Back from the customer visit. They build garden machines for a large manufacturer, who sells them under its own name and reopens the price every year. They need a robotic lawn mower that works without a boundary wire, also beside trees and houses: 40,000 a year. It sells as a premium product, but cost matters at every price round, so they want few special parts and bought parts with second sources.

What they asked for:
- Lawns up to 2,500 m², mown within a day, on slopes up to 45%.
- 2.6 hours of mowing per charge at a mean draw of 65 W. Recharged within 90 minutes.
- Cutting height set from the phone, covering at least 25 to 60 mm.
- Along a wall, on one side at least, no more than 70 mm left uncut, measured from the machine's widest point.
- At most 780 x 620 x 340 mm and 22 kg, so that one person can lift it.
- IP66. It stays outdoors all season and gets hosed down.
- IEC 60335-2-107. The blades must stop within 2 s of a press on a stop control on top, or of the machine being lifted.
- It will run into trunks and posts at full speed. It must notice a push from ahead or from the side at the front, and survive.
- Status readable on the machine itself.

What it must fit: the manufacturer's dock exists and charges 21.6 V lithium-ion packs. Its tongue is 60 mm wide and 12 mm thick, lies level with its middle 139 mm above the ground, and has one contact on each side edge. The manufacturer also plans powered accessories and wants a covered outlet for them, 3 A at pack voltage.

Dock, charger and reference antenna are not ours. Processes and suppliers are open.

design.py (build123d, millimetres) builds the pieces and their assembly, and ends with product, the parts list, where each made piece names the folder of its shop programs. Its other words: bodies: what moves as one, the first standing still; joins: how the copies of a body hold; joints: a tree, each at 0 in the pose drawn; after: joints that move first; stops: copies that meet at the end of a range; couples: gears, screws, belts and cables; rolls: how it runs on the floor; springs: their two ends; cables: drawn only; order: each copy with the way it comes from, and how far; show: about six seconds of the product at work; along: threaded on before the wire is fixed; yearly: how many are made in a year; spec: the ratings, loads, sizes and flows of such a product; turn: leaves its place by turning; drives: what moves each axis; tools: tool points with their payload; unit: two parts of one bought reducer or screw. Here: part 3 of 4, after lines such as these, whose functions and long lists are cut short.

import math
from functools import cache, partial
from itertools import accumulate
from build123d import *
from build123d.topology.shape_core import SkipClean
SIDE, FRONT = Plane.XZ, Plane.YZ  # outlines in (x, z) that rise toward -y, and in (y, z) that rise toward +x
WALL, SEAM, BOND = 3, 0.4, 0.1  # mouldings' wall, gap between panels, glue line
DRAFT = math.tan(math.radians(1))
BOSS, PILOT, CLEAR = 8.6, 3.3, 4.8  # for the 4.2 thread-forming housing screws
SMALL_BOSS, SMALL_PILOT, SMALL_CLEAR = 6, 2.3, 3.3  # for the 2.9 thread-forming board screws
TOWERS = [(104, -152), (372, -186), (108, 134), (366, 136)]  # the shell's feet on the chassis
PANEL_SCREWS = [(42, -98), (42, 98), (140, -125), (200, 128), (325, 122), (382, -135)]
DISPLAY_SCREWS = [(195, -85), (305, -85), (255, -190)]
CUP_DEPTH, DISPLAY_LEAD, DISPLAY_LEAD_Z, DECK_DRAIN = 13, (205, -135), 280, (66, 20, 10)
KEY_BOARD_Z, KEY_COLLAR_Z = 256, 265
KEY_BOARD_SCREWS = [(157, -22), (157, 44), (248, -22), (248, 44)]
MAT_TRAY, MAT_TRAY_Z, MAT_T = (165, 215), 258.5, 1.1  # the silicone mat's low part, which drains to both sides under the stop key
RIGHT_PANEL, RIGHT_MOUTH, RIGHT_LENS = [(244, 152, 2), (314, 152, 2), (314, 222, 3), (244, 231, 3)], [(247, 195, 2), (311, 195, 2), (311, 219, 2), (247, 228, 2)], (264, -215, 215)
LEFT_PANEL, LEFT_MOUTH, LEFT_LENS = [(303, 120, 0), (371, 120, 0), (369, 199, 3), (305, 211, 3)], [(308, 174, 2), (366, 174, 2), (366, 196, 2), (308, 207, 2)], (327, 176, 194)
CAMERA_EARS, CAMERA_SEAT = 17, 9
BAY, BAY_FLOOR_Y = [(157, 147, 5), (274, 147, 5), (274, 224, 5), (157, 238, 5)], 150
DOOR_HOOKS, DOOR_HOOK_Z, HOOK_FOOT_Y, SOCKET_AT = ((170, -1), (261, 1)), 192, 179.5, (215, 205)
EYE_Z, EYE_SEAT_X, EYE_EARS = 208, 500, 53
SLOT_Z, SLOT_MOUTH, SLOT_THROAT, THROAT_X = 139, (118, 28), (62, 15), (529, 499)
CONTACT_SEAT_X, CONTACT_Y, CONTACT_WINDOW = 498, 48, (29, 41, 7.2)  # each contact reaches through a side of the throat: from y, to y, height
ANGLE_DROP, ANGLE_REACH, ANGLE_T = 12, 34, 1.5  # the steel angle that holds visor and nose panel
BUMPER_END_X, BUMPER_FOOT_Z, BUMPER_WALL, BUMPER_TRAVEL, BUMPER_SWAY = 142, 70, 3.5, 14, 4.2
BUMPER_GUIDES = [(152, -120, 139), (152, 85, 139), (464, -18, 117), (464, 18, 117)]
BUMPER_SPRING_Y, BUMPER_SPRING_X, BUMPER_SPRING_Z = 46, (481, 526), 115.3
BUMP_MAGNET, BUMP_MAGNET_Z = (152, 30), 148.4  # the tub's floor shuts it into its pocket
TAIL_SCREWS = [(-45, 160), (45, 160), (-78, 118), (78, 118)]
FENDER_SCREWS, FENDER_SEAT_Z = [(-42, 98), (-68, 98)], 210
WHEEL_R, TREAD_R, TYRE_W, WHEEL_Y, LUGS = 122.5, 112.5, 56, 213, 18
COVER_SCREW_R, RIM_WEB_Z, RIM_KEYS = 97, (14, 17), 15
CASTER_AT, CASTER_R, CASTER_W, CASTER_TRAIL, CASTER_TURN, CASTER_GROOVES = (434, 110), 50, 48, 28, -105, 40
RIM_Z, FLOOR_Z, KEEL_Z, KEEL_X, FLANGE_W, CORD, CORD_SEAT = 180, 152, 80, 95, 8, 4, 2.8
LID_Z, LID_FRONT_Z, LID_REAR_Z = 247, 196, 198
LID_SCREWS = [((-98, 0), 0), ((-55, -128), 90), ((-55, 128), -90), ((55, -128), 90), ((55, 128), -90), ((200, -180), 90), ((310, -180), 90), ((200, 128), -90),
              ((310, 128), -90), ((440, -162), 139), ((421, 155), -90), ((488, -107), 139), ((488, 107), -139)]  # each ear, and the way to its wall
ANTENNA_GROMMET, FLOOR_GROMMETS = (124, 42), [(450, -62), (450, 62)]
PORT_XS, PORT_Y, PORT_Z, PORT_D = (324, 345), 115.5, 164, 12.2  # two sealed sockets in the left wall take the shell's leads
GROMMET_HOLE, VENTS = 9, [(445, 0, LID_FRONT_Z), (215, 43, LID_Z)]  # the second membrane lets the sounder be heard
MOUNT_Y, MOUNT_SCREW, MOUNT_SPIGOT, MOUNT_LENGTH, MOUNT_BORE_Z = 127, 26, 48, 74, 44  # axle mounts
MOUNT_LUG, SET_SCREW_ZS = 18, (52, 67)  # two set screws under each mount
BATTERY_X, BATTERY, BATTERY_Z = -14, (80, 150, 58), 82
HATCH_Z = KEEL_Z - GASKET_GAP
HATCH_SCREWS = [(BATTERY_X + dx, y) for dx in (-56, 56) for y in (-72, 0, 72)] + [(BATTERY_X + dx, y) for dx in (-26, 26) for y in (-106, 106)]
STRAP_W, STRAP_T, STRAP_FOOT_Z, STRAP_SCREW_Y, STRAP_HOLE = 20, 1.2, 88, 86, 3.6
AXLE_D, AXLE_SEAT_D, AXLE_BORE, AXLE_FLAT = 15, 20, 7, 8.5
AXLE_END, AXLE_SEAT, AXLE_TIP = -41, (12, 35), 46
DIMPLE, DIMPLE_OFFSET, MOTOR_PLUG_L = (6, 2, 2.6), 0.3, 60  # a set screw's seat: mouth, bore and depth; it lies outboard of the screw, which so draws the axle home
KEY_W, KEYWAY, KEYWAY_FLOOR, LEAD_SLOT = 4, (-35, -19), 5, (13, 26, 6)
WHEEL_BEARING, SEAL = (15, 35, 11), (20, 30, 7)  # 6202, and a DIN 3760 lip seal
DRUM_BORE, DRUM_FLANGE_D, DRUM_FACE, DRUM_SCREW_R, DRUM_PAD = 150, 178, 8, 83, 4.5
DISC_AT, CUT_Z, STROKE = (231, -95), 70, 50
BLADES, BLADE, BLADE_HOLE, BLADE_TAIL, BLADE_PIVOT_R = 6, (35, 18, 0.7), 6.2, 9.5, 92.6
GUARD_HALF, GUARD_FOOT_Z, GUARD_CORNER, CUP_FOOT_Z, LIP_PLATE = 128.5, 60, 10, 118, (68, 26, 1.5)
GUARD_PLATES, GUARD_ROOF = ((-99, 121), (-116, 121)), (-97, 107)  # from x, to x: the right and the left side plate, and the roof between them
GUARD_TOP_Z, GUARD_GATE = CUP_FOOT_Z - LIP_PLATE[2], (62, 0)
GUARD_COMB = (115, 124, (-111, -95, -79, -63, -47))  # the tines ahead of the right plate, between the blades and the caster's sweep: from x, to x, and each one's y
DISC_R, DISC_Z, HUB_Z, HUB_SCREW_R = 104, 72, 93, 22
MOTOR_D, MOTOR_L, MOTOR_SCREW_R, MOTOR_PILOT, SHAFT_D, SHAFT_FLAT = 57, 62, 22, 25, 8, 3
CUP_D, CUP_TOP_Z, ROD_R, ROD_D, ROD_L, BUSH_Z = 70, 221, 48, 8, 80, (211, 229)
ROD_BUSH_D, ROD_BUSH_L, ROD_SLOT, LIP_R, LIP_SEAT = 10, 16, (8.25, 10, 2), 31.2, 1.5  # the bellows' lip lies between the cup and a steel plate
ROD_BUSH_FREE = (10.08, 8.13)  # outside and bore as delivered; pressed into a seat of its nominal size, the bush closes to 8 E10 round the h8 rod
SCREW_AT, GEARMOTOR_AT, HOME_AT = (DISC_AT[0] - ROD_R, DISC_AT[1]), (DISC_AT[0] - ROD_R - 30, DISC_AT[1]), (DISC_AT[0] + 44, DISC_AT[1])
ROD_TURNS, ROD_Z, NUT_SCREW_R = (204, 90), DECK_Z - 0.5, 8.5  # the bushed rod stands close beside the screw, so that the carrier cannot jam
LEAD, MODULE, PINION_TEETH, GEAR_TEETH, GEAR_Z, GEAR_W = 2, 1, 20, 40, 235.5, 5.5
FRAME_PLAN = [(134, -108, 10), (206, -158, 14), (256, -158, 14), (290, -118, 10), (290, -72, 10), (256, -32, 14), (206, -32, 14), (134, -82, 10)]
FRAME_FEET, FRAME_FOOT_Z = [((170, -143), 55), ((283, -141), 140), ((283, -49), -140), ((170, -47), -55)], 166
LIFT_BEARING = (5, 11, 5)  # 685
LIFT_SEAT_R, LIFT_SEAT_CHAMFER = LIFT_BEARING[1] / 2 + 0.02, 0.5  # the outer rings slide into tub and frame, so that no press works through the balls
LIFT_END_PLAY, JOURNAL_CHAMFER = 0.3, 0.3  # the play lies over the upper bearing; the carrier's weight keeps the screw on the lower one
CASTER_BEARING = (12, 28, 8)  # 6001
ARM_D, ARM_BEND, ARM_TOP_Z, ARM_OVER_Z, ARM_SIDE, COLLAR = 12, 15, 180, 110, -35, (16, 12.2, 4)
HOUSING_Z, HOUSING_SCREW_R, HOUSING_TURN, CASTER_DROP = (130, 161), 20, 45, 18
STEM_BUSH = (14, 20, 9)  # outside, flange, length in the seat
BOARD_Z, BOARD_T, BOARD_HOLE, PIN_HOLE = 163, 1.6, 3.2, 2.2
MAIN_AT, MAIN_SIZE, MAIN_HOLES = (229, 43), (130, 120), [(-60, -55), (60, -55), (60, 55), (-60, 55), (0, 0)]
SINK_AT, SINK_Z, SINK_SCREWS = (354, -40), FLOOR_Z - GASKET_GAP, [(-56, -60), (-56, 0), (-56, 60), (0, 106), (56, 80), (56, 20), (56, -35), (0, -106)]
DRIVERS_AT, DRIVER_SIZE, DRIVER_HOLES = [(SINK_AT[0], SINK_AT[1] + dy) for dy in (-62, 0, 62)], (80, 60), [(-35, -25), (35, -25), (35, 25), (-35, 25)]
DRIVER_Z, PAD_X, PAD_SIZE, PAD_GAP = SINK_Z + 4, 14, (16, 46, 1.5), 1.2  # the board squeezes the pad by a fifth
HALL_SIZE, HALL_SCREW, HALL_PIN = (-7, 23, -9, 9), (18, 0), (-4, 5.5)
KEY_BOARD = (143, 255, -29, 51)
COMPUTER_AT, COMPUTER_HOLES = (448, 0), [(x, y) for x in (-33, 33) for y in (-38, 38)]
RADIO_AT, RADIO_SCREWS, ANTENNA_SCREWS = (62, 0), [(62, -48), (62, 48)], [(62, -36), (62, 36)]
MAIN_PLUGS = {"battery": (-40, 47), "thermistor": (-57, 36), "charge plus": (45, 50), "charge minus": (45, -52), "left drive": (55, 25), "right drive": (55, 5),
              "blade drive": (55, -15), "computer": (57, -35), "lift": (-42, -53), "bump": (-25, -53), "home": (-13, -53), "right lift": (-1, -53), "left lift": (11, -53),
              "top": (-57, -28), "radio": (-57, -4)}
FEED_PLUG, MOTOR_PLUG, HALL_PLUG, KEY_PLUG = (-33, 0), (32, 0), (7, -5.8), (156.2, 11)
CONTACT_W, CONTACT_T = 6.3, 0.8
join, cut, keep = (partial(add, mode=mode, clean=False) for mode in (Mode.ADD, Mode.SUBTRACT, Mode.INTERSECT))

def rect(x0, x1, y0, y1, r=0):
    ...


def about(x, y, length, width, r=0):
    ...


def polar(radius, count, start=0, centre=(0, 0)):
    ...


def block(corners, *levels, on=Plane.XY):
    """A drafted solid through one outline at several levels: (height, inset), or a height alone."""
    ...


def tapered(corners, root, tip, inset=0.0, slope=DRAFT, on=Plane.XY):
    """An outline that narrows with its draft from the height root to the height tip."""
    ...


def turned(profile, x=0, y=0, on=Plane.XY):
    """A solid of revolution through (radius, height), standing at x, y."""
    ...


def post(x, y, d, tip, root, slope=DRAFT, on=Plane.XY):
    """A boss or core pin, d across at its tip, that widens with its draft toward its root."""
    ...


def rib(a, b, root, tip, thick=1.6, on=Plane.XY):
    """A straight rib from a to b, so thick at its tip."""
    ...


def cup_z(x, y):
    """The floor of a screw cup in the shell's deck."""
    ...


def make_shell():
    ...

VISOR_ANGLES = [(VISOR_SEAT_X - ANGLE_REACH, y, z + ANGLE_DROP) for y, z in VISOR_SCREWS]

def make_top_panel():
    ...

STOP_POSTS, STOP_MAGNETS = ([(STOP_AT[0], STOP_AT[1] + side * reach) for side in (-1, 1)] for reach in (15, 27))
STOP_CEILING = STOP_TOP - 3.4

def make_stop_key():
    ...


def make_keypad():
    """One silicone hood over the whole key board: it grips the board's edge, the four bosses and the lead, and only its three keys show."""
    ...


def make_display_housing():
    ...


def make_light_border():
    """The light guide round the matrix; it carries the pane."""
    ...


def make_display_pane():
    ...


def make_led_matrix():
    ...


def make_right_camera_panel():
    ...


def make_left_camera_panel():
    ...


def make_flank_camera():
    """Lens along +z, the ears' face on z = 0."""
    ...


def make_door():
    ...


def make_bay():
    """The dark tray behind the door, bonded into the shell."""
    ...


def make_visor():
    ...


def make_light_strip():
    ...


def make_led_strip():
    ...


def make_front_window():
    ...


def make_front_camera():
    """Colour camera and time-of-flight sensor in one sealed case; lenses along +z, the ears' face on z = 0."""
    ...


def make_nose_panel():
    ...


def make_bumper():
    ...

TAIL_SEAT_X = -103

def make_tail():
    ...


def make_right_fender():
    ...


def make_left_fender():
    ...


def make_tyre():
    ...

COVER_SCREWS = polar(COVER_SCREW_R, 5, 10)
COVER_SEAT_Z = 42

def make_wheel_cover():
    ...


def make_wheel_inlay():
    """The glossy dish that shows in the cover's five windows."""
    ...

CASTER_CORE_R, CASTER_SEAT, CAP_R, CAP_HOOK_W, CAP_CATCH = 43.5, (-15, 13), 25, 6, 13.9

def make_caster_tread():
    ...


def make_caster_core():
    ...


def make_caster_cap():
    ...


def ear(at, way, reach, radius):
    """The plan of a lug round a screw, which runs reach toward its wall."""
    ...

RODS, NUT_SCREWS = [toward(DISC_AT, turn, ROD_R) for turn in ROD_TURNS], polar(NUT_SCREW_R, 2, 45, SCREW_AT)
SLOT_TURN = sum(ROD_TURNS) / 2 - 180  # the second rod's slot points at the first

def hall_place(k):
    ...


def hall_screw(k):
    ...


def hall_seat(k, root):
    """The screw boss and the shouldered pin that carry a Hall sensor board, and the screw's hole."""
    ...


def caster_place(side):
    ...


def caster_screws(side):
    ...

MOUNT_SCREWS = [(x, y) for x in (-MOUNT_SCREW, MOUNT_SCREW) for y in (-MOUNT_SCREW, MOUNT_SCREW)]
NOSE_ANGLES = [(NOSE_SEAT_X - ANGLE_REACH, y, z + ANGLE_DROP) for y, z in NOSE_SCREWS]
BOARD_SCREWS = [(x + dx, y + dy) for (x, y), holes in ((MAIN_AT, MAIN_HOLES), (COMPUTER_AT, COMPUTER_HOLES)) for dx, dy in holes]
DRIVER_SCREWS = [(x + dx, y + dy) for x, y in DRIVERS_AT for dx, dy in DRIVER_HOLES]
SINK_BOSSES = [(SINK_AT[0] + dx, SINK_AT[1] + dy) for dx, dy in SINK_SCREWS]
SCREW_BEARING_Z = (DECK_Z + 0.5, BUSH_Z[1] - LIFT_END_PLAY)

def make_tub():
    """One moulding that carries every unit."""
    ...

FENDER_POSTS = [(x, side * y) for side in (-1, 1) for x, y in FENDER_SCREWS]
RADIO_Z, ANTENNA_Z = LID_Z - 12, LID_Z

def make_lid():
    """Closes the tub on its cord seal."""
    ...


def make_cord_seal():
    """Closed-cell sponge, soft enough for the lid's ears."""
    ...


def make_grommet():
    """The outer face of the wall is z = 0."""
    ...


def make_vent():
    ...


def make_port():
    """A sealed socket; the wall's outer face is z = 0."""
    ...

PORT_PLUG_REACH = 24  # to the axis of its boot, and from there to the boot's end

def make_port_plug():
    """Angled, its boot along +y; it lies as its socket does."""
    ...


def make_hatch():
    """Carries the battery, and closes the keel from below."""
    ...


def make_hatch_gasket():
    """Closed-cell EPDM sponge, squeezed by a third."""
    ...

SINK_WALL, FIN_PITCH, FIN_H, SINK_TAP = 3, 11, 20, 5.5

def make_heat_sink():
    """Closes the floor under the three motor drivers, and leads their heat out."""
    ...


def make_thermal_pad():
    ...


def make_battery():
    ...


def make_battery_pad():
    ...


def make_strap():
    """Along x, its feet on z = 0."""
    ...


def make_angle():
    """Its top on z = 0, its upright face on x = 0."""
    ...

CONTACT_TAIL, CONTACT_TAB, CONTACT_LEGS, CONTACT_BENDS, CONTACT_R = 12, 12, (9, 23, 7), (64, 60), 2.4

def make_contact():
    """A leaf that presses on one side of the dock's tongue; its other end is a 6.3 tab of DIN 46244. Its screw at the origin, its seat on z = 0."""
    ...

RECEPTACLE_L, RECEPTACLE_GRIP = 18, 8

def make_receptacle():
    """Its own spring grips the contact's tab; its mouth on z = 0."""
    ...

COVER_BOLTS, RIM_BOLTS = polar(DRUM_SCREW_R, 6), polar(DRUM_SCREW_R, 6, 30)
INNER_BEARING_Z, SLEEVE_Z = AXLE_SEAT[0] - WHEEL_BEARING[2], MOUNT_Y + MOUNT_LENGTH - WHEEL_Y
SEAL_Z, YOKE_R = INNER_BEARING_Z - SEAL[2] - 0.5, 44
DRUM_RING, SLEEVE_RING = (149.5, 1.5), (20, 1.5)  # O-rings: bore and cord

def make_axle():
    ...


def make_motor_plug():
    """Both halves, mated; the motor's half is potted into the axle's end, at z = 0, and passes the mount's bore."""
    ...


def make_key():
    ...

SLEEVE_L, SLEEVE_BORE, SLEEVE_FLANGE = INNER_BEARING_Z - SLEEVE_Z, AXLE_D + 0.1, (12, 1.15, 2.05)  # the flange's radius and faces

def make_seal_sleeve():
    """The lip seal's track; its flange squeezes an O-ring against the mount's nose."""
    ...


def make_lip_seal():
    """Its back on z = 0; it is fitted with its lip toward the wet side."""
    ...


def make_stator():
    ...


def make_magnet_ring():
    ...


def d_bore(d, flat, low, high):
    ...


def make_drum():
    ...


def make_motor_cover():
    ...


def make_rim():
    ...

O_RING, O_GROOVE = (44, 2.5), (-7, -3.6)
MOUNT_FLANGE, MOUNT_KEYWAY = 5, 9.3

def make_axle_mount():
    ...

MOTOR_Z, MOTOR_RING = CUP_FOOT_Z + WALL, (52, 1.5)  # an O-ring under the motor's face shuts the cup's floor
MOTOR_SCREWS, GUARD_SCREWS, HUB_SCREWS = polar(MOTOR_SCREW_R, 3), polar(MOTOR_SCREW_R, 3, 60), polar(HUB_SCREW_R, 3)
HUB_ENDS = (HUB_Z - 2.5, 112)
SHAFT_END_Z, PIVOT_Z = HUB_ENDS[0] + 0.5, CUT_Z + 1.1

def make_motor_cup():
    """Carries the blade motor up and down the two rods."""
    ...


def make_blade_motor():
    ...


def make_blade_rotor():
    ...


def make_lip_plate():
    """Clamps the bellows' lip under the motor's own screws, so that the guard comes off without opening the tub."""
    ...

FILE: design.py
def guard_channel(inset=0.0):
    """The guard's outside across the mower, or the same inset further in."""
    low, top, lean = GUARD_FOOT_Z - inset, GUARD_TOP_Z, (GUARD_TOP_Z - GUARD_FOOT_Z) * DRAFT
    foot, head, r = GUARD_HALF - inset, GUARD_HALF - inset - lean, 0 if inset else 2
    return block([(-foot, low, 0), (foot, low, 0), (head, top - inset, r), (-head, top - inset, r)], -160, 160, on=FRONT)


@cache
def make_guard():
    """A roof with two side plates that reach below the blades, and a comb ahead of the right one; elsewhere it is open ahead and astern, where the grass passes."""
    low, top, (rear, front), side = GUARD_FOOT_Z, GUARD_TOP_Z, GUARD_ROOF, GUARD_HALF - 2
    plates = [block([(x0, low, GUARD_CORNER), (x1, low, GUARD_CORNER), (x1 - 1, top + 1, 7), (x0 + 1, top + 1, 7)], -way * (side - 6), -way * (side + 6), on=SIDE)
              for way, (x0, x1) in zip((-1, 1), GUARD_PLATES)]
    arch = [(-side, 78, 0), (3 - side, 78, 0), (20 - side, top - 13, 8), (side - 20, top - 13, 8), (side - 3, 78, 0), (side, 78, 0), (side, top, 0), (-side, top, 0)]
    with BuildPart() as guard:
        join(guard_channel())
        cut(guard_channel(WALL))
        cut([block(rect(*span, 3 - side + 0.02, side - 3 - 0.02), top - 5, top + 1) for span in ((-170, rear), (front, 170))])
        keep(block(rect(-170, 170, 5 - side, side - 5), 0, 200) + plates)
        # cross ribs that run down the plates, two along the roof, the lip of the hub's labyrinth, the pilot round the lip plate, and the gate's pad
        join([rib((x, -side), (x, side), top - 1, 77, 1.6) & block(arch, -160, 160, on=FRONT) for x in (rear + 9, -30, 30, front - 9)])
        join([rib((rear + 9, y), (front - 9, y), top - 1, top - 12) for y in (-30, 30)])
        # at the right front corner the roof runs on, and carries the comb that passes grass but not toes
        comb_rear, comb_front, comb_ys = GUARD_COMB
        join(block(rect(front - 1, comb_front + 1, 1.5 - side, comb_ys[-1] + 3), top - WALL, top))
        join([rib((comb_rear, y), (comb_front, y), top - 1, low, 3) for y in comb_ys])
        join([post(0, 0, 30, 108, top - 1), post(0, 0, LIP_PLATE[0] + 4, top + 1.3, top - 1), post(*GUARD_GATE, 6, top + 1.3, top - 1)])
        cut([post(0, 0, 26, top + 2, 107, 2 * DRAFT), post(0, 0, LIP_PLATE[0] + 0.2, top, top + 2)])
        cut([post(x, y, 8.2, top - 4, top + 1, 0) for x, y in MOTOR_SCREWS] + [post(x, y, 4.5, top - 4, top + 1, 0) for x, y in GUARD_SCREWS])
    return guard.part


def hub_casting():
    z, (low, high) = HUB_Z, HUB_ENDS
    return turned([(0, low), (6.9, low), (7, z), (27, z), (26.8, z + 5), (19, z + 5), (18.4, high - 1), (16.8, high - 1), (16.2, z + 4), (15.2, z + 3), (8.8, z + 3),
                   (7.8, z + 4), (7, high),
                   (2.9, high), (2.3, z + 1), (0, z + 1)])


HUB_BORE = (SHAFT_D + 0.06, SHAFT_FLAT + 0.03)


@cache
def make_hub():
    """Its skirt runs round the guard's lip as a labyrinth."""
    with BuildPart() as hub:
        join(hub_casting())
        cut(d_bore(*HUB_BORE, *HUB_ENDS))
        with Locations(Pos(0, 0, HUB_Z)), Locations(*HUB_SCREWS):
            Hole(2)  # M4
    return hub.part


BLADE_PIVOTS = polar(BLADE_PIVOT_R, BLADES)


@cache
def make_disc():
    low, high = DISC_Z, HUB_Z
    with BuildPart() as disc:
        with BuildSketch(Plane.XZ):
            Polygon((7.1, high), (31, high), (64, low + WALL), (DISC_R - 2.4, low + WALL), (DISC_R - 2, low + 10), (DISC_R - 0.2, low + 10), (DISC_R, low), (63.2, low),
                    (30.2, high - WALL), (7.1, high - WALL), align=None)
        revolve(axis=Axis.Z)
        join([rib(a, b, low + 1, low + 9) for a, b in zip(polar(63, BLADES, 30), polar(DISC_R - 1.5, BLADES, 30))])
        join([turned([(0, PIVOT_Z), (5, PIVOT_Z), (5.2, low + 1), (5, low + 8), (0, low + 8)], x, y) for x, y in BLADE_PIVOTS])
        cut([post(x, y, 5, low - 2, low + 9, 0) for x, y in BLADE_PIVOTS] + [post(x, y, 4.5, high - 4, high + 1, 0) for x, y in HUB_SCREWS])
    return disc.part


BLADE_BEVEL = 20


def make_blade():
    """Its pivot at the origin; both long edges are ground."""
    length, width, thick = BLADE
    bevel = thick / math.tan(math.radians(BLADE_BEVEL))
    with BuildPart() as blade:
        with BuildSketch(Plane.YZ.offset(-BLADE_TAIL)):
            Polygon((-width / 2, 0), (width / 2, 0), (width / 2 - bevel, thick), (bevel - width / 2, thick), align=None)
        extrude(amount=length)
        Hole(BLADE_HOLE / 2)
    return blade.part


def make_blade_screw():
    """The shoulder's face on z = 0."""
    rise = PIVOT_Z - CUT_Z
    with BuildPart() as screw:
        join(turned([(0, -6), (2, -6), (2, 0), (3, 0), (3, rise), (5, rise), (5, rise + 1), (3.5, rise + 2.5), (0, rise + 2.5)]))
        cut(Pos(0, 0, rise + 1) * cross_recess(4))
    return screw.part


BELLOWS_FOLDS, BELLOWS_R, BELLOWS_T, CUFF_R = 3, (37, 53), 1.3, CUP_D / 2 + 4.4


def bellows_section():
    """The outer and the inner line of the bellows' wall, from its foot to its cuff."""
    low, high, (inner, outer), t = CUP_FOOT_Z + 3, FLOOR_Z - 10.2, BELLOWS_R, BELLOWS_T
    pitch, foot, cuff, lip = (high - low) / BELLOWS_FOLDS, CUP_D / 2 - 1.1, CUFF_R, CUP_FOOT_Z + LIP_SEAT / 0.75
    outside = [(foot + 2, CUP_FOOT_Z), (foot + 2, low - t / 2), (inner + 1.5 * t, low - t / 2)]
    inside = [(LIP_R + 0.2, CUP_FOOT_Z), (LIP_R + 0.2, lip), (foot, lip), (foot, low + t / 2), (inner, low + t / 2)]
    for k in range(BELLOWS_FOLDS):
        crest, root = low + (k + 0.5) * pitch, low + (k + 1) * pitch
        edge = cuff if k == BELLOWS_FOLDS - 1 else inner
        outside += [(outer, crest - 1.5 * t), (outer, crest + 1.5 * t), (edge + 1.5 * t, root - t / 2), (edge + 1.5 * t, root + t / 2)]
        inside += [(outer - 1.5 * t, crest - t / 2), (outer - 1.5 * t, crest + t / 2), (edge, root - 1.5 * t), (edge, root + 1.5 * t)]
    return [*outside, (cuff + 2, FLOOR_Z - 1)], [*inside, (cuff + 0.1, FLOOR_Z - 1)]


@cache
def make_bellows():
    """Seals the cup to the tub's collar; drawn folded."""
    outside, inside = bellows_section()
    with BuildPart() as bellows:
        with BuildSketch(Plane.XZ):
            Polygon(*outside, *inside[::-1], align=None)
        revolve(axis=Axis.Z)
    return bellows.part


def make_ear_clamp():
    """Drawn closed round the bellows' cuff."""
    r, band, width = CUFF_R + 1.7, 0.6, 7
    with BuildPart() as clamp:
        join(make_tube(2 * (r + band), 2 * r, width))
        join(block(rect(r + 0.3, r + 3.5, -4, 4, 1), 0, width))
    return clamp.part


FRAME_TOP_Z = BUSH_Z[1] + WALL
GEARMOTOR_SCREWS = [(GEARMOTOR_AT[0], GEARMOTOR_AT[1] + side * 8.5) for side in (-1, 1)]


def frame_room(grow=0.0):
    return tapered(FRAME_PLAN, FRAME_FOOT_Z - 1, BUSH_Z[1] + grow, 2.5 - grow)


def lead_notch(grow=0.0):
    """The way of the gearmotor's lead."""
    return tapered(about(GEARMOTOR_AT[0], GEARMOTOR_AT[1] + 26, 12, 26), FRAME_FOOT_Z - 1, FRAME_FOOT_Z + 13 + grow, -grow, 5 * DRAFT)


@cache
def make_lift_frame():
    """Holds the tops of rods and lead screw, the gearmotor and the home sensor."""
    under = BUSH_Z[1]
    posts, hole = hall_seat(3, under + 1)
    with BuildPart() as frame:
        join(tapered(FRAME_PLAN, FRAME_FOOT_Z, FRAME_TOP_Z))
        join([block(ear(at, way, 11, 6), FRAME_FOOT_Z, FRAME_FOOT_Z + WALL) for at, way in FRAME_FEET])
        join([post(*at, ROD_D + 6, top, under + 1) for at, top in zip(RODS, (GEAR_Z - 0.3, under + 9))] + [post(*SCREW_AT, 16, GEAR_Z - 0.3, under + 1), *posts])
        cut(frame_room())
        cut(lead_notch())
        join(post(*hall_screw(3)[:2], SMALL_BOSS, under - 5.5, under + 1))
        slot = Plane(Pos(*RODS[1]) * Rot(0, 0, SLOT_TURN))
        holes = [post(*RODS[0], ROD_D + 0.1, GEAR_Z, under - 1, 0), tapered(about(0, 0, *ROD_SLOT), under - 1, ROD_Z + ROD_L, -0.08, DRAFT * 0.6, slot)]
        holes += [post(*at, CLEAR, FRAME_FOOT_Z + 4, FRAME_FOOT_Z - 1) for at, _ in FRAME_FEET]
        holes += [turned([(0, under - 1), (LIFT_SEAT_R + LIFT_SEAT_CHAMFER + 1, under - 1), (LIFT_SEAT_R, under + LIFT_SEAT_CHAMFER), (LIFT_SEAT_R, under + 5),
                          (4.4, under + 5), (4.4, under + 8), (0, under + 8)], *SCREW_AT),
                  post(*GEARMOTOR_AT, 7.1, under - 1, under + 4, 0)]
        holes += [post(x, y, 3.4, under - 1, under + 4, 0) for x, y in GEARMOTOR_SCREWS] + [block(about(DISC_AT[0] + 3, DISC_AT[1] - 6, 50, 30, 12), under - 1, under + 4), hole]
        cut(holes)
    return frame.part


def spur_gear(teeth, shaft, turn=0):
    """Involute teeth with 0.15 of backlash, on a web and a hub that fits a shaft with a flat."""
    pitch = MODULE * teeth / 2
    base, root = pitch * math.cos(math.radians(20)), pitch - 1.25 * MODULE
    involute = lambda r: math.sqrt(max(r * r / base ** 2 - 1, 0)) - math.acos(min(base / r, 1))
    half = lambda r: (math.pi * MODULE / 2 - 0.08) / (2 * pitch) + involute(pitch) - involute(r)
    radii = [max(base, root) + (pitch + MODULE - max(base, root)) * k / 4 for k in range(5)]
    flank = lambda side: [(r * math.cos(half(r)), side * r * math.sin(half(r))) for r in radii]
    with BuildSketch() as tooth:
        with BuildLine():
            left, right = Spline(*flank(-1)), Spline(*flank(1))
            Line(left @ 1, right @ 1)
            Polyline(left @ 0, (root - 1, flank(-1)[0][1]), (root - 1, flank(1)[0][1]), right @ 0)
        make_face()
    with BuildPart() as gear:
        with BuildSketch():
            Circle(root)
            with PolarLocations(0, teeth, turn):
                add(tooth.sketch)
        extrude(amount=GEAR_W)
        cut(turned([(shaft / 2 + 2, 2), (root - 1.8, 2), (root - 1.7, GEAR_W + 1), (shaft / 2 + 1.9, GEAR_W + 1)]))
        cut(d_bore(shaft, shaft / 2 - 0.5, -1, GEAR_W + 1))
    return gear.part


@cache
def make_lift_gear():
    return spur_gear(GEAR_TEETH, 5.04)


@cache
def make_lift_pinion():
    return spur_gear(PINION_TEETH, 3.92, 180 / PINION_TEETH)


def make_lead_screw():
    """Its journals are 5 k5, tight in the two 685 bearings."""
    low, high, groove = SCREW_BEARING_Z[0], SCREW_BEARING_Z[1], GEAR_Z + GEAR_W
    with BuildPart() as screw:
        join(turned([(0, low), (2.5, low), (2.5, low + 5), (3.2, low + 5), (4, low + 5.8), (4, high - 0.8), (3.2, high), (2.5, high), (2.5, groove), (2, groove),
                     (2, groove + 0.75), (2.5, groove + 0.75), (2.5, groove + 1.8), (0, groove + 1.8)]))
        ends = screw.edges().filter_by(GeomType.CIRCLE).sort_by(Axis.Z)
        chamfer([ends[0], ends[-1]], JOURNAL_CHAMFER)
        cut(block(rect(2, 5, -5, 5), GEAR_Z, groove + 2))
    return screw.part


def make_lead_nut():
    with BuildPart() as nut:
        join(turned([(4.05, -9.5), (5.1, -9.5), (5.1, 0), (11.5, 0), (11.5, 3.5), (4.05, 3.5)]))
        with Locations(*[(x - SCREW_AT[0], y - SCREW_AT[1]) for x, y in NUT_SCREWS]):
            Hole(SMALL_CLEAR / 2)
    return nut.part


GEARMOTOR_L = 60


def make_gearmotor():
    """Its face on z = 0."""
    with BuildPart() as motor:
        join(turned([(2.05, 2.5), (3.5, 2.5), (3.5, 0), (12.5, 0), (12.5, -21), (12.2, -21), (12.2, -51), (10, -51), (10, -GEARMOTOR_L), (0, -GEARMOTOR_L), (0, -8), (2.05, -8)]))
        cut([post(0, y - GEARMOTOR_AT[1], 3, -5, 1, 0) for _, y in GEARMOTOR_SCREWS])
    return motor.part


def make_gearmotor_shaft():
    with BuildPart() as shaft:
        join(post(0, 0, 4, -7.9, GEAR_Z + GEAR_W - BUSH_Z[1], 0))
        cut(block(rect(1.5, 5, -5, 5), GEAR_Z - BUSH_Z[1], 20))
    return shaft.part


# ---------------------------------------------------------------- caster arm and housing, round the stem

ARM_PATH = [(0, 0, ARM_TOP_Z), (0, 0, ARM_OVER_Z), (-CASTER_TRAIL, ARM_SIDE, ARM_OVER_Z), (-CASTER_TRAIL, ARM_SIDE, CASTER_R), (-CASTER_TRAIL, CASTER_SEAT[1] - 0.3, CASTER_R)]
ARM_TAP, ARM_CHAMFER = 10, 0.5


@cache
def make_caster_arm():
    with BuildPart() as arm:
        with BuildLine() as path:
            FilletPolyline(*ARM_PATH, radius=ARM_BEND)
        with BuildSketch(Plane.XY.offset(ARM_TOP_Z)):
            Circle(ARM_D / 2)
        sweep(path=path.line)
        chamfer([edge for edge in arm.edges() if any((edge.center(CenterOf.MASS) - Vector(end)).length < 0.1 for end in (ARM_PATH[0], ARM_PATH[-1]))], ARM_CHAMFER)
        with Locations(Plane(ARM_PATH[0]), Plane(ARM_PATH[-1], z_dir=(0, 1, 0))):
            Hole(2.5, ARM_TAP)  # M5
            Hole(2.1, ARM_TAP + 2.5)
    return arm.part


def make_tube(outside, bore, length):
    with BuildPart() as tube:
        with BuildSketch():
            Circle(outside / 2)
            Circle(bore / 2, mode=Mode.SUBTRACT)
        extrude(amount=length)
    return tube.part


def make_collar():
    return make_tube(*COLLAR)


SPACER_L = CASTER_SEAT[1] - CASTER_SEAT[0] - 16


def make_spacer():
    return make_tube(*COLLAR[:2], SPACER_L)


@cache
def make_caster_housing():
    (low, high), r, seat = HOUSING_Z, STEM_BUSH[0] / 2, STEM_BUSH[2]
    with BuildPart() as housing:
        with BuildSketch(Plane.XY.offset(FLOOR_Z)) as flange:
            RegularPolygon(HOUSING_SCREW_R + 18, 3)
            fillet(flange.vertices(), 9)
        extrude(amount=-WALL)
        join(turned([(0, low), (r + 3, low), (r + 3.4, FLOOR_Z - 1), (r + 3.25, high), (0, high)]))
        cone = turned([(0, low + 2), (r + 2, low + 2), (HOUSING_SCREW_R + 5, FLOOR_Z - WALL - 1), (HOUSING_SCREW_R + 5, FLOOR_Z), (0, FLOOR_Z)])
        with PolarLocations(0, 3):  # a rib on each side of each screw
            join([rib((6, y), (HOUSING_SCREW_R + 3, y), FLOOR_Z - 1, low + 1, 1.8) & cone for y in (-6, 6)])
        cut(turned([(0, low - 1), (r + 0.13, low - 1), (r, low + 6.5), (r, low + seat), (r - 0.4, low + seat), (r - 0.65, FLOOR_Z - 1.5), (r - 0.4, high - seat), (r, high - seat),
                    (r, high - 6.5), (r + 0.13, high + 1), (0, high + 1)]))
        with Locations(Pos(0, 0, FLOOR_Z)), PolarLocations(HOUSING_SCREW_R, 3):
            Hole(CLEAR / 2)
    return housing.part


def make_flanged_bush():
    """Flange under z = 0."""
    bore, (outside, flange, length) = ARM_D / 2 + 0.05, STEM_BUSH
    with BuildPart() as bush:
        join(turned([(bore, -1), (flange / 2, -1), (flange / 2, 0), (outside / 2, 0), (outside / 2, length), (bore, length)]))
    return bush.part


# ---------------------------------------------------------------- boards and modules


def bare_board(x0, x1, y0, y1, holes, pins=()):
    with BuildPart() as board:
        with BuildSketch():
            with Locations(((x0 + x1) / 2, (y0 + y1) / 2)):
                RectangleRounded(x1 - x0, y1 - y0, 2)
        extrude(amount=BOARD_T)
        for spots, d in ((holes, BOARD_HOLE), (pins, PIN_HOLE)):
            for spot in spots:
                with Locations(spot):
                    Hole(d / 2)
    return board.part


def make_main_board():
    return bare_board(-MAIN_SIZE[0] / 2, MAIN_SIZE[0] / 2, -MAIN_SIZE[1] / 2, MAIN_SIZE[1] / 2, MAIN_HOLES)


def make_driver_board():
    return bare_board(-DRIVER_SIZE[0] / 2, DRIVER_SIZE[0] / 2, -DRIVER_SIZE[1] / 2, DRIVER_SIZE[1] / 2, DRIVER_HOLES)


def make_hall_board():
    return bare_board(*HALL_SIZE, [HALL_SCREW], [HALL_PIN])


def make_key_board():
    return bare_board(*KEY_BOARD, KEY_BOARD_SCREWS)


def make_computer():
    with BuildPart() as computer:
        join([block(about(0, 0, 76, 86, 4), 0, BOARD_T), block(about(0, 0, 76, 64, 2), 1, 12)])
        join([block(about(3, y, 64, 2), 11, 24) for y in range(-28, 29, 7)])  # its finned heat spreader
        with Locations(*COMPUTER_HOLES):
            Hole(1.6)
    return computer.part


def make_radio():
    """Hangs under z = 0."""
    with BuildPart() as radio:
        join([block(about(0, 0, 70, 106, 4), 0, -BOARD_T), block(about(0, 0, 64, 80, 2), -1, -12)])
        with Locations(*[(0, y) for _, y in RADIO_SCREWS]):
            Hole(1.6)
    return radio.part


def make_antenna():
    with BuildPart() as antenna:
        join([post(0, 0, 84, 0, BOARD_T, 0), block(about(0, 0, 56, 56, 14), 1, (14, 0.5), (17, 4))])  # its flange and its radome
        with Locations(*[(0, y) for _, y in ANTENNA_SCREWS]):
            Hole(1.6)
    return antenna.part


def make_accessory_socket():
    """The panel's face on z = 0."""
    with BuildPart() as socket:
        join(turned([(0, 2), (5.5, 2), (5.5, 10), (7.5, 10), (7.5, 2.5), (10.5, 2.5), (10.5, 0), (8, 0), (8, -10), (6, -10), (6, -14), (0, -14)]))
    return socket.part


# ---------------------------------------------------------------- standard parts


def cross_recess(span):
    return block(about(0, 0, span, span / 5), 0, 5) + block(about(0, 0, span / 5, span), 0, 5)


@cache
def make_tapping_screw(d, length, head, height):
    with BuildPart() as screw:
        join(turned([(0, -length), (d / 10, -length), (d / 2, 0.8 * d - length), (d / 2, 0), (head / 2, 0), (head / 2, 0.58 * height), (0.325 * head, height), (0, height)]))
        cut(Pos(0, 0, 0.46 * height) * cross_recess(d))
    return screw.part


@cache
def make_machine_screw(d, length, head, height, socket, crown=0.9):
    """A cap screw, or with a small crown a button head."""
    tip = 0.12 * d
    rim = [(head / 2, 0.9 * height)] if crown > 0.8 else [(head / 2, 0.15 * height), (0.45 * head, 0.4 * height)]
    with BuildPart() as screw:
        join(turned([(0, -length), (d / 2 - tip, -length), (d / 2, tip - length), (d / 2, 0), (head / 2, 0), *rim, (crown * head / 2, height), (0, height)]))
        with BuildSketch(Plane.XY.offset(height)):
            RegularPolygon(socket / 2, 6, major_radius=False)
        extrude(amount=-0.55 * height, mode=Mode.SUBTRACT)
    return screw.part


def make_pan_screw(d, length, head, height):
    with BuildPart() as screw:
        join(turned([(0, -length), (d / 2 - 0.3, -length), (d / 2, 0.3 - length), (d / 2, 0), (head / 2, 0), (head / 2, 0.58 * height), (0.325 * head, height), (0, height)]))
        cut(Pos(0, 0, 0.46 * height) * cross_recess(d))
    return screw.part


SET_SCREW_L, SET_SCREW_TIP = 12, 1.5


def make_set_screw(d):
    """Its top on z = 0, its cone point down."""
    cone = (d - SET_SCREW_TIP) / 2
    with BuildPart() as screw:
        join(turned([(0, -SET_SCREW_L), (SET_SCREW_TIP / 2, -SET_SCREW_L), (d / 2, cone - SET_SCREW_L), (d / 2, -0.5), (d / 2 - 0.5, 0), (0, 0)]))
        with BuildSketch():
            RegularPolygon(d / 4, 6, major_radius=False)
        extrude(amount=-3.5, mode=Mode.SUBTRACT)
    return screw.part


def make_pin(d, length, end=0.2):
    with BuildPart() as pin:
        Cylinder(d / 2, length, align=(Align.CENTER, Align.CENTER, Align.MIN))
        chamfer(pin.edges().filter_by(GeomType.CIRCLE), end)
    return pin.part


def make_insert(d, length):
    with BuildPart() as insert:
        join(turned([(d / 2, 0), (d / 2 + 0.5, 0), (d / 2 + 0.5, -length), (d / 2, -length)]))
    return insert.part


def make_o_ring(bore, cord):
    with BuildPart() as ring:
        Torus((bore + cord) / 2, cord / 2)
    return ring.part


def make_e_clip():
    with BuildPart() as clip:
        with BuildSketch():
            Circle(4.5)
            Circle(2, mode=Mode.SUBTRACT)
            Rectangle(6, 3.3, align=(Align.MIN, Align.CENTER), mode=Mode.SUBTRACT)
        extrude(amount=0.7)
    return clip.part


BUMPER_SPRING = dict(wire=1.4, outer=11, active_coils=12, free_length=48, fitted_length=BUMPER_SPRING_X[1] - BUMPER_SPRING_X[0])
STOP_SPRING = dict(wire=0.7, outer=9.6, active_coils=8, free_length=35, fitted_length=STOP_CEILING - MAT_TRAY_Z)


def make_bumper_spring():
    return make_tube(BUMPER_SPRING["outer"], BUMPER_SPRING["outer"] - 2 * BUMPER_SPRING["wire"], BUMPER_SPRING["fitted_length"])


def make_stop_spring():
    return make_tube(STOP_SPRING["outer"], STOP_SPRING["outer"] - 2 * STOP_SPRING["wire"], STOP_SPRING["fitted_length"])


# ---------------------------------------------------------------- places

UP, DOWN, AHEAD, ASTERN, LEFT, RIGHT = (0, 0, 1), (0, 0, -1), (1, 0, 0), (-1, 0, 0), (0, 1, 0), (0, -1, 0)
SIDES, FLIP, FORWARD = (-1, 1), Rot(180, 0, 0), Rot(0, -90, 0)  # right and left; a screw that points up, and one that points ahead
OUTWARD = [Rot(90, 0, 0), Rot(0, 0, 180) * Rot(90, 0, 0)]
WHEELS = [Pos(0, side * WHEEL_Y, WHEEL_R) * turn for side, turn in zip(SIDES, OUTWARD)]
MOUNTS = [Pos(0, side * MOUNT_Y, WHEEL_R) * turn for side, turn in zip(SIDES, OUTWARD)]
STEMS = [caster_place(side) * Rot(0, 0, CASTER_TURN) for side in SIDES]
HOUSINGS = [caster_place(side) * Rot(0, 0, HOUSING_TURN) for side in SIDES]
ROLLERS = [stem * Pos(-CASTER_TRAIL, 0, CASTER_R) * Rot(-90, 0, 0) for stem in STEMS]
DECK = Pos(*DISC_AT)

FLANK_CAMERAS = [Pos(x, y - side * CAMERA_SEAT, z) * Rot(-90 * side, 0, 0) for side, (x, y, z) in zip(SIDES, (RIGHT_LENS, LEFT_LENS))]
FRONT_CAMERA = FRONT.location * Pos(0, EYE_Z, EYE_SEAT_X)
ANGLES = [Pos(x + ANGLE_REACH, y, z) for x, y, z in VISOR_ANGLES + NOSE_ANGLES]
CONTACTS = [Plane((CONTACT_SEAT_X, side * CONTACT_Y, SLOT_Z), x_dir=(0, -side, 0), z_dir=AHEAD).location for side in SIDES]
RECEPTACLES = [place * Pos(-CONTACT_TAIL, 0, RECEPTACLE_GRIP - CONTACT_TAB - CONTACT_T / 2) for place in CONTACTS]
PORTS = [Pos(x, PORT_Y, PORT_Z) * OUTWARD[1] * Rot(0, 0, turn) for x, turn in zip(PORT_XS, (-90, 0))]  # the first plug's boot points astern, the second's up
SET_SCREW_TOP = AXLE_D / 2 - (DIMPLE[0] - SET_SCREW_TIP) / 2 + DIMPLE_OFFSET + SET_SCREW_L
GROMMETS = [Pos(*ANTENNA_GROMMET, LID_Z), Pos(*DISPLAY_LEAD, DISPLAY_LEAD_Z)] + [Pos(x, y, FLOOR_Z) * FLIP for x, y in FLOOR_GROMMETS]
WIDE_WASHER, GUIDE_WASHER, SWAY_WASHER, RING_MAGNET = (15, 5.3, 1.2), (12, 4.3, 1), (25, 4.3, 1.5), (16, 5.3, 3)


def make_inner_ring(bore, outside, width):
    return make_tube(bore + 0.32 * (outside - bore), bore, width)


def make_outer_ring(bore, outside, width):
    return make_tube(outside, bore + 0.32 * (outside - bore) + 0.5, width)


if __name__ == "__main__":
    housing_screw, board_screw = make_tapping_screw(4.2, 13, 8, 3.49), make_tapping_screw(2.9, 9.5, 5.5, 2.41)
    button_m4 = {length: make_machine_screw(4, length, 7.6, 2.2, 2.5, 0.41) for length in (8, 10, 16)}
    button_m5, cap_m4, cap_m5 = make_machine_screw(5, 12, 9.5, 2.75, 3, 0.41), make_machine_screw(4, 10, 7, 4, 3), make_machine_screw(5, 12, 8.5, 5, 4)
    pan_m3 = make_pan_screw(3, 6, 5.6, 2.4)
    wheel_seats = [wheel * Pos(0, 0, z) for wheel in WHEELS for z in (INNER_BEARING_Z, AXLE_SEAT[1])]
    roller_seats = [roller * Pos(0, 0, z) for roller in ROLLERS for z in (CASTER_SEAT[0], CASTER_SEAT[1] - CASTER_BEARING[2])]
    arm_ends = [end for stem, roller in zip(STEMS, ROLLERS) for end in (stem * Pos(0, 0, ARM_TOP_Z), roller * Pos(0, 0, CASTER_SEAT[1]))]
    guide_ends = [Pos(x, y, z - BUMPER_WALL - 0.3) * FLIP for x, y, z in BUMPER_GUIDES]
    magnets = [Pos(*BUMP_MAGNET, BUMP_MAGNET_Z), Pos(*HOME_AT, BUSH_Z[1] - 4), *(Pos(*at, KEY_COLLAR_Z - 2) for at in STOP_MAGNETS)]
    assembly = Compound(children=[
        Pos() * make_tub(),  # Tub-1
        Pos() * make_lid(),  # Lid-1
        Pos() * make_cord_seal(),  # Cord seal-1
        *[Pos(*at, RIM_Z + WALL) * housing_screw for at, _ in LID_SCREWS],  # Lid screw
        *[place * make_grommet() for place in GROMMETS],  # Grommet
        *[Pos(*at) * make_vent() for at in VENTS],  # Vent
        Pos() * make_hatch(),  # Hatch-1
        *[Pos(*at) * make_hatch_gasket() for at in ((BATTERY_X, 0, HATCH_Z), (*SINK_AT, SINK_Z))],  # Hatch gasket
        *[Pos(x, y, HATCH_Z - WALL) * FLIP * housing_screw for x, y in HATCH_SCREWS],  # Hatch screw
        Pos(BATTERY_X, 0, BATTERY_Z) * make_battery(),  # Battery-1
        Pos(BATTERY_X, 0, BATTERY_Z + BATTERY[2]) * make_battery_pad(),  # Battery pad-1
        Pos(BATTERY_X, 0, STRAP_FOOT_Z) * Rot(0, 0, 90) * make_strap(),  # Strap-1
        *[Pos(BATTERY_X, side * STRAP_SCREW_Y, STRAP_FOOT_Z + STRAP_T) * board_screw for side in SIDES],  # Strap screw
        *[place * make_contact() for place in CONTACTS],  # Charging contact
        *[place * make_receptacle() for place in RECEPTACLES],  # Receptacle
        *[place * Pos(0, 0, -CONTACT_T) * FLIP * board_screw for place in CONTACTS],  # Contact screw
        PORTS[0] * make_port(),  # Top socket-1
        PORTS[1] * make_port(),  # Camera socket-1
        PORTS[0] * make_port_plug(),  # Top plug-1
        PORTS[1] * make_port_plug(),  # Camera plug-1
        Pos(*MAIN_AT, BOARD_Z) * make_main_board(),  # Main board-1
        Pos(*SINK_AT) * make_heat_sink(),  # Heat sink-1
        *[Pos(x, y, SINK_Z - SINK_WALL) * FLIP * housing_screw for x, y in SINK_BOSSES],  # Heat sink screw
        *[Pos(x + PAD_X, y, DRIVER_Z) * make_thermal_pad() for x, y in DRIVERS_AT],  # Thermal pad
        *[Pos(*at, DRIVER_Z) * make_driver_board() for at in DRIVERS_AT],  # Driver board
        *[Pos(x, y, DRIVER_Z + BOARD_T) * pan_m3 for x, y in DRIVER_SCREWS],  # Driver screw
        Pos(*COMPUTER_AT, BOARD_Z) * make_computer(),  # Vision computer-1
        *[Pos(x, y, BOARD_Z + BOARD_T) * board_screw for x, y in BOARD_SCREWS],  # Board screw
        *[hall_place(k) * make_hall_board() for k in range(4)],  # Hall board
        *[hall_place(k) * Pos(*HALL_SCREW, BOARD_T) * board_screw for k in range(4)],  # Hall screw
        *[place * make_pin(8, 3) for place in magnets],  # Magnet
        Pos(*RADIO_AT, RADIO_Z) * make_radio(),  # Radio-1
        *[Pos(x, y, RADIO_Z - BOARD_T) * FLIP * board_screw for x, y in RADIO_SCREWS],  # Radio screw
        Pos(*RADIO_AT, ANTENNA_Z) * make_antenna(),  # Antenna-1
        *[Pos(x, y, ANTENNA_Z + BOARD_T) * board_screw for x, y in ANTENNA_SCREWS],  # Antenna screw

        Pos() * make_shell(),  # Shell-1
        *[Pos(x, y, RIM_Z - WALL) * FLIP * housing_screw for x, y in TOWERS],  # Tower screw
        Pos() * make_top_panel(),  # Top panel-1
        *[Pos(x, y, cup_z(x, y) - 2.5) * FLIP * housing_screw for x, y in PANEL_SCREWS + DISPLAY_SCREWS],  # Deck screw
        Pos() * make_stop_key(),  # Stop key-1
        *[Pos(x, y, MAT_TRAY_Z) * make_stop_spring() for x, y in STOP_POSTS],  # Stop spring
        Pos() * make_keypad(),  # Keypad-1
        Pos(0, 0, KEY_BOARD_Z - BOARD_T) * make_key_board(),  # Key board-1
        *[Pos(x, y, KEY_BOARD_Z - BOARD_T) * FLIP * board_screw for x, y in KEY_BOARD_SCREWS],  # Key board screw
        Pos() * make_display_housing(),  # Display housing-1
        Pos() * make_light_border(),  # Light border-1
        Pos() * make_display_pane(),  # Display pane-1
        Pos() * make_led_matrix(),  # LED matrix-1
        Pos() * make_right_camera_panel(),  # Right camera panel-1
        Pos() * make_left_camera_panel(),  # Left camera panel-1
        *[place * make_flank_camera() for place in FLANK_CAMERAS],  # Flank camera
        *[place * Pos(3 + side * CAMERA_EARS, -4, -2) * FLIP * board_screw for place in FLANK_CAMERAS for side in SIDES],  # Flank camera screw
        Pos() * make_bay(),  # Bay-1
        Pos(SOCKET_AT[0], BAY_FLOOR_Y, SOCKET_AT[1]) * Rot(-90, 0, 0) * make_accessory_socket(),  # Accessory socket-1
        Pos() * make_door(),  # Door-1
        Pos() * make_visor(),  # Visor-1
        Pos() * make_light_strip(),  # Light strip-1
        Pos() * make_led_strip(),  # LED strip-1
        Pos() * make_front_window(),  # Front window-1
        FRONT_CAMERA * make_front_camera(),  # Front camera-1
        *[FRONT_CAMERA * Pos(side * EYE_EARS, 0, -2) * FLIP * board_screw for side in SIDES],  # Front camera screw
        Pos() * make_nose_panel(),  # Nose panel-1
        *[place * make_angle() for place in ANGLES],  # Angle
        *[place * Pos(-ANGLE_T, 0, -ANGLE_DROP) * FORWARD * housing_screw for place in ANGLES],  # Panel screw
        *[place * Pos(-ANGLE_REACH, 0, -ANGLE_T) * FLIP * housing_screw for place in ANGLES],  # Angle screw
        Pos() * make_tail(),  # Tail-1
        *[Pos(TAIL_SEAT_X - WALL, y, z) * FORWARD * housing_screw for y, z in TAIL_SCREWS],  # Tail screw
        Pos() * make_right_fender(),  # Right fender-1
        Pos() * make_left_fender(),  # Left fender-1
        *[Pos(x, y, FENDER_SEAT_Z + WALL) * housing_screw for x, y in FENDER_POSTS],  # Fender screw
        Pos() * make_bumper(),  # Bumper-1
        *[Pos(BUMPER_SPRING_X[1], side * BUMPER_SPRING_Y, BUMPER_SPRING_Z) * FORWARD * make_bumper_spring() for side in SIDES],  # Bumper spring
        *[end * make_tube(*GUIDE_WASHER) for end in guide_ends[:2]],  # Guide washer
        *[end * make_tube(*SWAY_WASHER) for end in guide_ends[2:]],  # Sway washer
        *[end * Pos(0, 0, (GUIDE_WASHER, SWAY_WASHER)[k // 2][2]) * housing_screw for k, end in enumerate(guide_ends)],  # Guide screw

        *[mount * make_axle_mount() for mount in MOUNTS],  # Axle mount
        *[mount * Pos(0, 0, sum(O_GROOVE) / 2) * make_o_ring(*O_RING) for mount in MOUNTS],  # Mount O-ring
        *[wheel * Pos(0, 0, SLEEVE_Z + SLEEVE_FLANGE[1] / 2) * make_o_ring(*SLEEVE_RING) for wheel in WHEELS],  # Sleeve O-ring
        *[wheel * Pos(0, 0, DRUM_FACE + 0.62) * make_o_ring(*DRUM_RING) for wheel in WHEELS],  # Drum O-ring
        *[mount * Pos(x, y) * make_insert(5, 8) for mount in MOUNTS for x, y in MOUNT_SCREWS],  # Mount insert
        *[mount * Pos(x, y, MOUNT_FLANGE) * cap_m5 for mount in MOUNTS for x, y in MOUNT_SCREWS],  # Mount screw
        *[mount * Pos(0, -SET_SCREW_TOP, z) * Rot(90, 0, 0) * make_set_screw(6) for mount in MOUNTS for z in SET_SCREW_ZS],  # Axle screw
        *[wheel * Pos(0, 0, AXLE_END) * make_motor_plug() for wheel in WHEELS],  # Motor plug
        *[wheel * make_axle() for wheel in WHEELS],  # Axle
        *[wheel * Pos(KEYWAY_FLOOR, 0, sum(KEYWAY) / 2) * make_key() for wheel in WHEELS],  # Axle key
        *[wheel * Pos(0, 0, SLEEVE_Z) * make_seal_sleeve() for wheel in WHEELS],  # Seal sleeve
        *[wheel * make_stator() for wheel in WHEELS],  # Stator
        *[seat * make_inner_ring(*WHEEL_BEARING) for seat in wheel_seats],  # Wheel bearing inner
        *[seat * make_outer_ring(*WHEEL_BEARING) for seat in wheel_seats],  # Wheel bearing outer
        *[wheel * Pos(0, 0, SEAL_Z + SEAL[2]) * FLIP * make_lip_seal() for wheel in WHEELS],  # Lip seal
        *[wheel * make_magnet_ring() for wheel in WHEELS],  # Magnet ring
        *[wheel * make_drum() for wheel in WHEELS],  # Drum
        *[wheel * make_motor_cover() for wheel in WHEELS],  # Motor cover
        *[wheel * Pos(x, y, DRUM_FACE - DRUM_PAD) * FLIP * cap_m4 for wheel in WHEELS for x, y in COVER_BOLTS],  # Motor cover screw
        *[wheel * make_rim() for wheel in WHEELS],  # Rim
        *[wheel * make_tyre() for wheel in WHEELS],  # Tyre
        *[wheel * Pos(x, y, RIM_WEB_Z[0] + DRUM_PAD) * cap_m4 for wheel in WHEELS for x, y in RIM_BOLTS],  # Rim screw
        *[wheel * make_wheel_cover() for wheel in WHEELS],  # Wheel cover
        *[wheel * make_wheel_inlay() for wheel in WHEELS],  # Wheel inlay
        *[wheel * Pos(x, y, COVER_SEAT_Z - WALL) * FLIP * board_screw for wheel in WHEELS for x, y in COVER_SCREWS],  # Wheel cover screw

        Pos() * make_lift_frame(),  # Lift frame-1
        *[Pos(*at, FRAME_FOOT_Z + WALL) * housing_screw for at, _ in FRAME_FEET],  # Frame screw
        *[Pos(*at, ROD_Z) * make_pin(ROD_D, ROD_L, 0.8) for at in RODS],  # Guide rod
        *[Pos(*SCREW_AT, z) * make_inner_ring(*LIFT_BEARING) for z in SCREW_BEARING_Z],  # Lift bearing inner
        *[Pos(*SCREW_AT, z) * make_outer_ring(*LIFT_BEARING) for z in SCREW_BEARING_Z],  # Lift bearing outer
        Pos(*SCREW_AT) * make_lead_screw(),  # Lead screw-1
        Pos(*SCREW_AT, GEAR_Z) * make_lift_gear(),  # Lift gear-1
        Pos(*SCREW_AT, GEAR_Z + GEAR_W) * make_e_clip(),  # E-clip-1
        Pos(*GEARMOTOR_AT, BUSH_Z[1]) * make_gearmotor(),  # Gearmotor-1
        Pos(*GEARMOTOR_AT, BUSH_Z[1]) * make_gearmotor_shaft(),  # Gearmotor shaft-1
        Pos(*GEARMOTOR_AT, GEAR_Z) * make_lift_pinion(),  # Lift pinion-1
        *[Pos(x, y, FRAME_TOP_Z) * pan_m3 for x, y in GEARMOTOR_SCREWS],  # Gearmotor screw
        DECK * make_bellows(),  # Bellows-1
        DECK * Pos(0, 0, FLOOR_Z - 8.2) * make_ear_clamp(),  # Ear clamp-1
        DECK * Pos(0, 0, GUARD_TOP_Z) * make_lip_plate(),  # Lip plate-1
        DECK * make_motor_cup(),  # Motor cup-1
        Pos(*RODS[0], BUSH_Z[1] - ROD_BUSH_L) * make_tube(*ROD_BUSH_FREE, ROD_BUSH_L),  # Rod bush-1
        Pos(*SCREW_AT, CUP_TOP_Z) * make_lead_nut(),  # Lead nut-1
        *[Pos(x, y, CUP_TOP_Z + 3.5) * board_screw for x, y in NUT_SCREWS],  # Lead nut screw
        DECK * Pos(0, 0, MOTOR_Z - 0.38 * MOTOR_RING[1]) * make_o_ring(*MOTOR_RING),  # Motor O-ring-1
        DECK * Pos(0, 0, MOTOR_Z) * make_blade_motor(),  # Blade motor-1
        DECK * Pos(0, 0, MOTOR_Z) * make_blade_rotor(),  # Blade rotor-1
        *[DECK * Pos(x, y, GUARD_TOP_Z) * FLIP * button_m4[10] for x, y in MOTOR_SCREWS],  # Motor screw
        DECK * make_guard(),  # Guard-1
        *[DECK * Pos(x, y, GUARD_TOP_Z - WALL) * FLIP * button_m4[16] for x, y in GUARD_SCREWS],  # Guard screw
        DECK * make_hub(),  # Hub-1
        DECK * Pos(0, 0, HUB_ENDS[0]) * FLIP * make_tube(*GUIDE_WASHER),  # Hub washer-1
        DECK * Pos(0, 0, HUB_ENDS[0] - GUIDE_WASHER[2]) * FLIP * button_m4[10],  # Hub screw-1
        DECK * make_disc(),  # Disc-1
        *[DECK * Pos(x, y, HUB_Z - WALL) * FLIP * button_m4[8] for x, y in HUB_SCREWS],  # Disc screw
        *[DECK * Pos(x, y, PIVOT_Z) * FLIP * make_insert(4, 6) for x, y in BLADE_PIVOTS],  # Disc insert
        *[DECK * Rot(0, 0, 360 * k / BLADES) * Pos(BLADE_PIVOT_R, 0, CUT_Z) * make_blade() for k in range(BLADES)],  # Blade
        *[DECK * Pos(x, y, PIVOT_Z) * FLIP * make_blade_screw() for x, y in BLADE_PIVOTS],  # Blade screw

        *[place * make_caster_housing() for place in HOUSINGS],  # Caster housing
        *[Pos(x, y, FLOOR_Z - WALL) * FLIP * housing_screw for side in SIDES for x, y in caster_screws(side)],  # Caster housing screw
        *[place * end * make_flanged_bush() for place in HOUSINGS for end in (Pos(0, 0, HOUSING_Z[0]), Pos(0, 0, HOUSING_Z[1]) * FLIP)],  # Stem bush
        *[stem * make_caster_arm() for stem in STEMS],  # Caster arm
        *[end * Pos(0, 0, -COLLAR[2]) * make_collar() for stem, roller in zip(STEMS, ROLLERS) for end in (stem * Pos(0, 0, HOUSING_Z[0] - 1), roller * Pos(0, 0, CASTER_SEAT[0]))],  # Collar
        *[end * make_tube(*WIDE_WASHER) for end in arm_ends],  # Arm washer
        *[end * Pos(0, 0, WIDE_WASHER[2]) * make_tube(*RING_MAGNET) for end in arm_ends[::2]],  # Ring magnet
        *[end * Pos(0, 0, WIDE_WASHER[2] + RING_MAGNET[2]) * button_m5 for end in arm_ends[::2]],  # Stem screw
        *[end * Pos(0, 0, WIDE_WASHER[2]) * make_machine_screw(5, 10, 9.5, 2.75, 3, 0.41) for end in arm_ends[1::2]],  # Caster axle screw
        *[roller * Pos(0, 0, CASTER_SEAT[0] + CASTER_BEARING[2]) * make_spacer() for roller in ROLLERS],  # Spacer
        *[seat * make_inner_ring(*CASTER_BEARING) for seat in roller_seats],  # Caster bearing inner
        *[seat * make_outer_ring(*CASTER_BEARING) for seat in roller_seats],  # Caster bearing outer
        *[roller * make_caster_core() for roller in ROLLERS],  # Caster core
        *[roller * make_caster_tread() for roller in ROLLERS],  # Caster tread
        *[roller * make_caster_cap() for roller in ROLLERS],  # Caster cap
    ])


# ---------------------------------------------------------------- the product


def copies(names, count=1, lot=0):
    """The names of the copies in one lot of so many, for each of the pieces named."""
    return [f"{name}-{lot * count + k + 1}" for name in names.split(", ") for k in range(count)]


def made(material, finish, *names, **words):
    return {name: {"folder": name.lower().replace(" ", "_"), "material": material, "finish": finish, **words} for name in names}


def bought(what, *names, **words):
    return {name: {"bought": what, **words} for name in names}


def tapped(d, pitch, spots, mouth, floor, male=False):
    return [{"male": male, "d": d, "pitch": pitch, "from": [x, y, mouth], "to": [x, y, floor]} for x, y in spots]


def put(names, way=UP, travel=60):
    return {"put": names, "from": list(way), "travel": travel}


def group(name, first, *steps):
    return {"group": name, "steps": [{"put": first}, *steps]}


def spot(place):
    return [round(v, 3) for v in place.position]


def axis_of(place):
    return [round(v, 6) for v in Plane(place).z_dir]


def hinge(name, on, place, **words):
    return {"name": name, "type": "hinge", "on": on, "moves": name, "at": spot(place), "axis": axis_of(place), **words}


def slide(name, at, axis, travel):
    return {"name": name, "type": "slide", "on": "frame", "moves": name, "at": list(at), "axis": list(axis), "range": [-travel, 0]}


def lead(d, *corners, carried=0):
    """A cable along straight runs and bends of three diameters' radius; its first corners may be carried by the lift."""
    points, marks = [Vector(*c) for c in corners], []
    ways = [(b - a).normalized() for a, b in zip(points, points[1:])]
    for k, here in enumerate(points):
        before, after = ways[max(k - 1, 0)], ways[min(k, len(ways) - 1)]
        reach = 3.1 * d * math.tan(math.radians(before.get_angle(after)) / 2)
        for at, way in ((here - before * reach, before), (here + after * reach, after))[:2 if reach > 0.1 else 1]:
            marks.append(["lift" if k < carried else "frame", [round(v, 2) for v in at], [round(v, 4) for v in way]])
    return {"d": d, "finish": "black rubber", "through": marks}


def through(at, *heights):
    return [(*at, z) for z in heights]


def to_main(plug, height):
    return through([a + b for a, b in zip(MAIN_AT, MAIN_PLUGS[plug])], height, BOARD_Z + BOARD_T)


def to_driver(k, plug, height):
    return through([a + b for a, b in zip(DRIVERS_AT[k], plug)], height, DRIVER_Z + BOARD_T)


def from_hall(k, run):
    return [spot(hall_place(k) * Pos(HALL_PLUG[0], HALL_PLUG[1] - out, BOARD_T + 2)) for out in (0, run)]


def to_top_plug(k, x):
    """The last run of one of the three leads that share the top plug's boot."""
    y, z = polar(2.4, 3, 90, (PORT_Y + PORT_PLUG_REACH, PORT_Z))[k]
    return [(x, y, z), (PORT_XS[0] - PORT_PLUG_REACH, y, z)]


def to_camera_plug(k, height):
    return through(polar(2.9, 4, 45, (PORT_XS[1], PORT_Y + PORT_PLUG_REACH))[k], height, PORT_Z + PORT_PLUG_REACH)
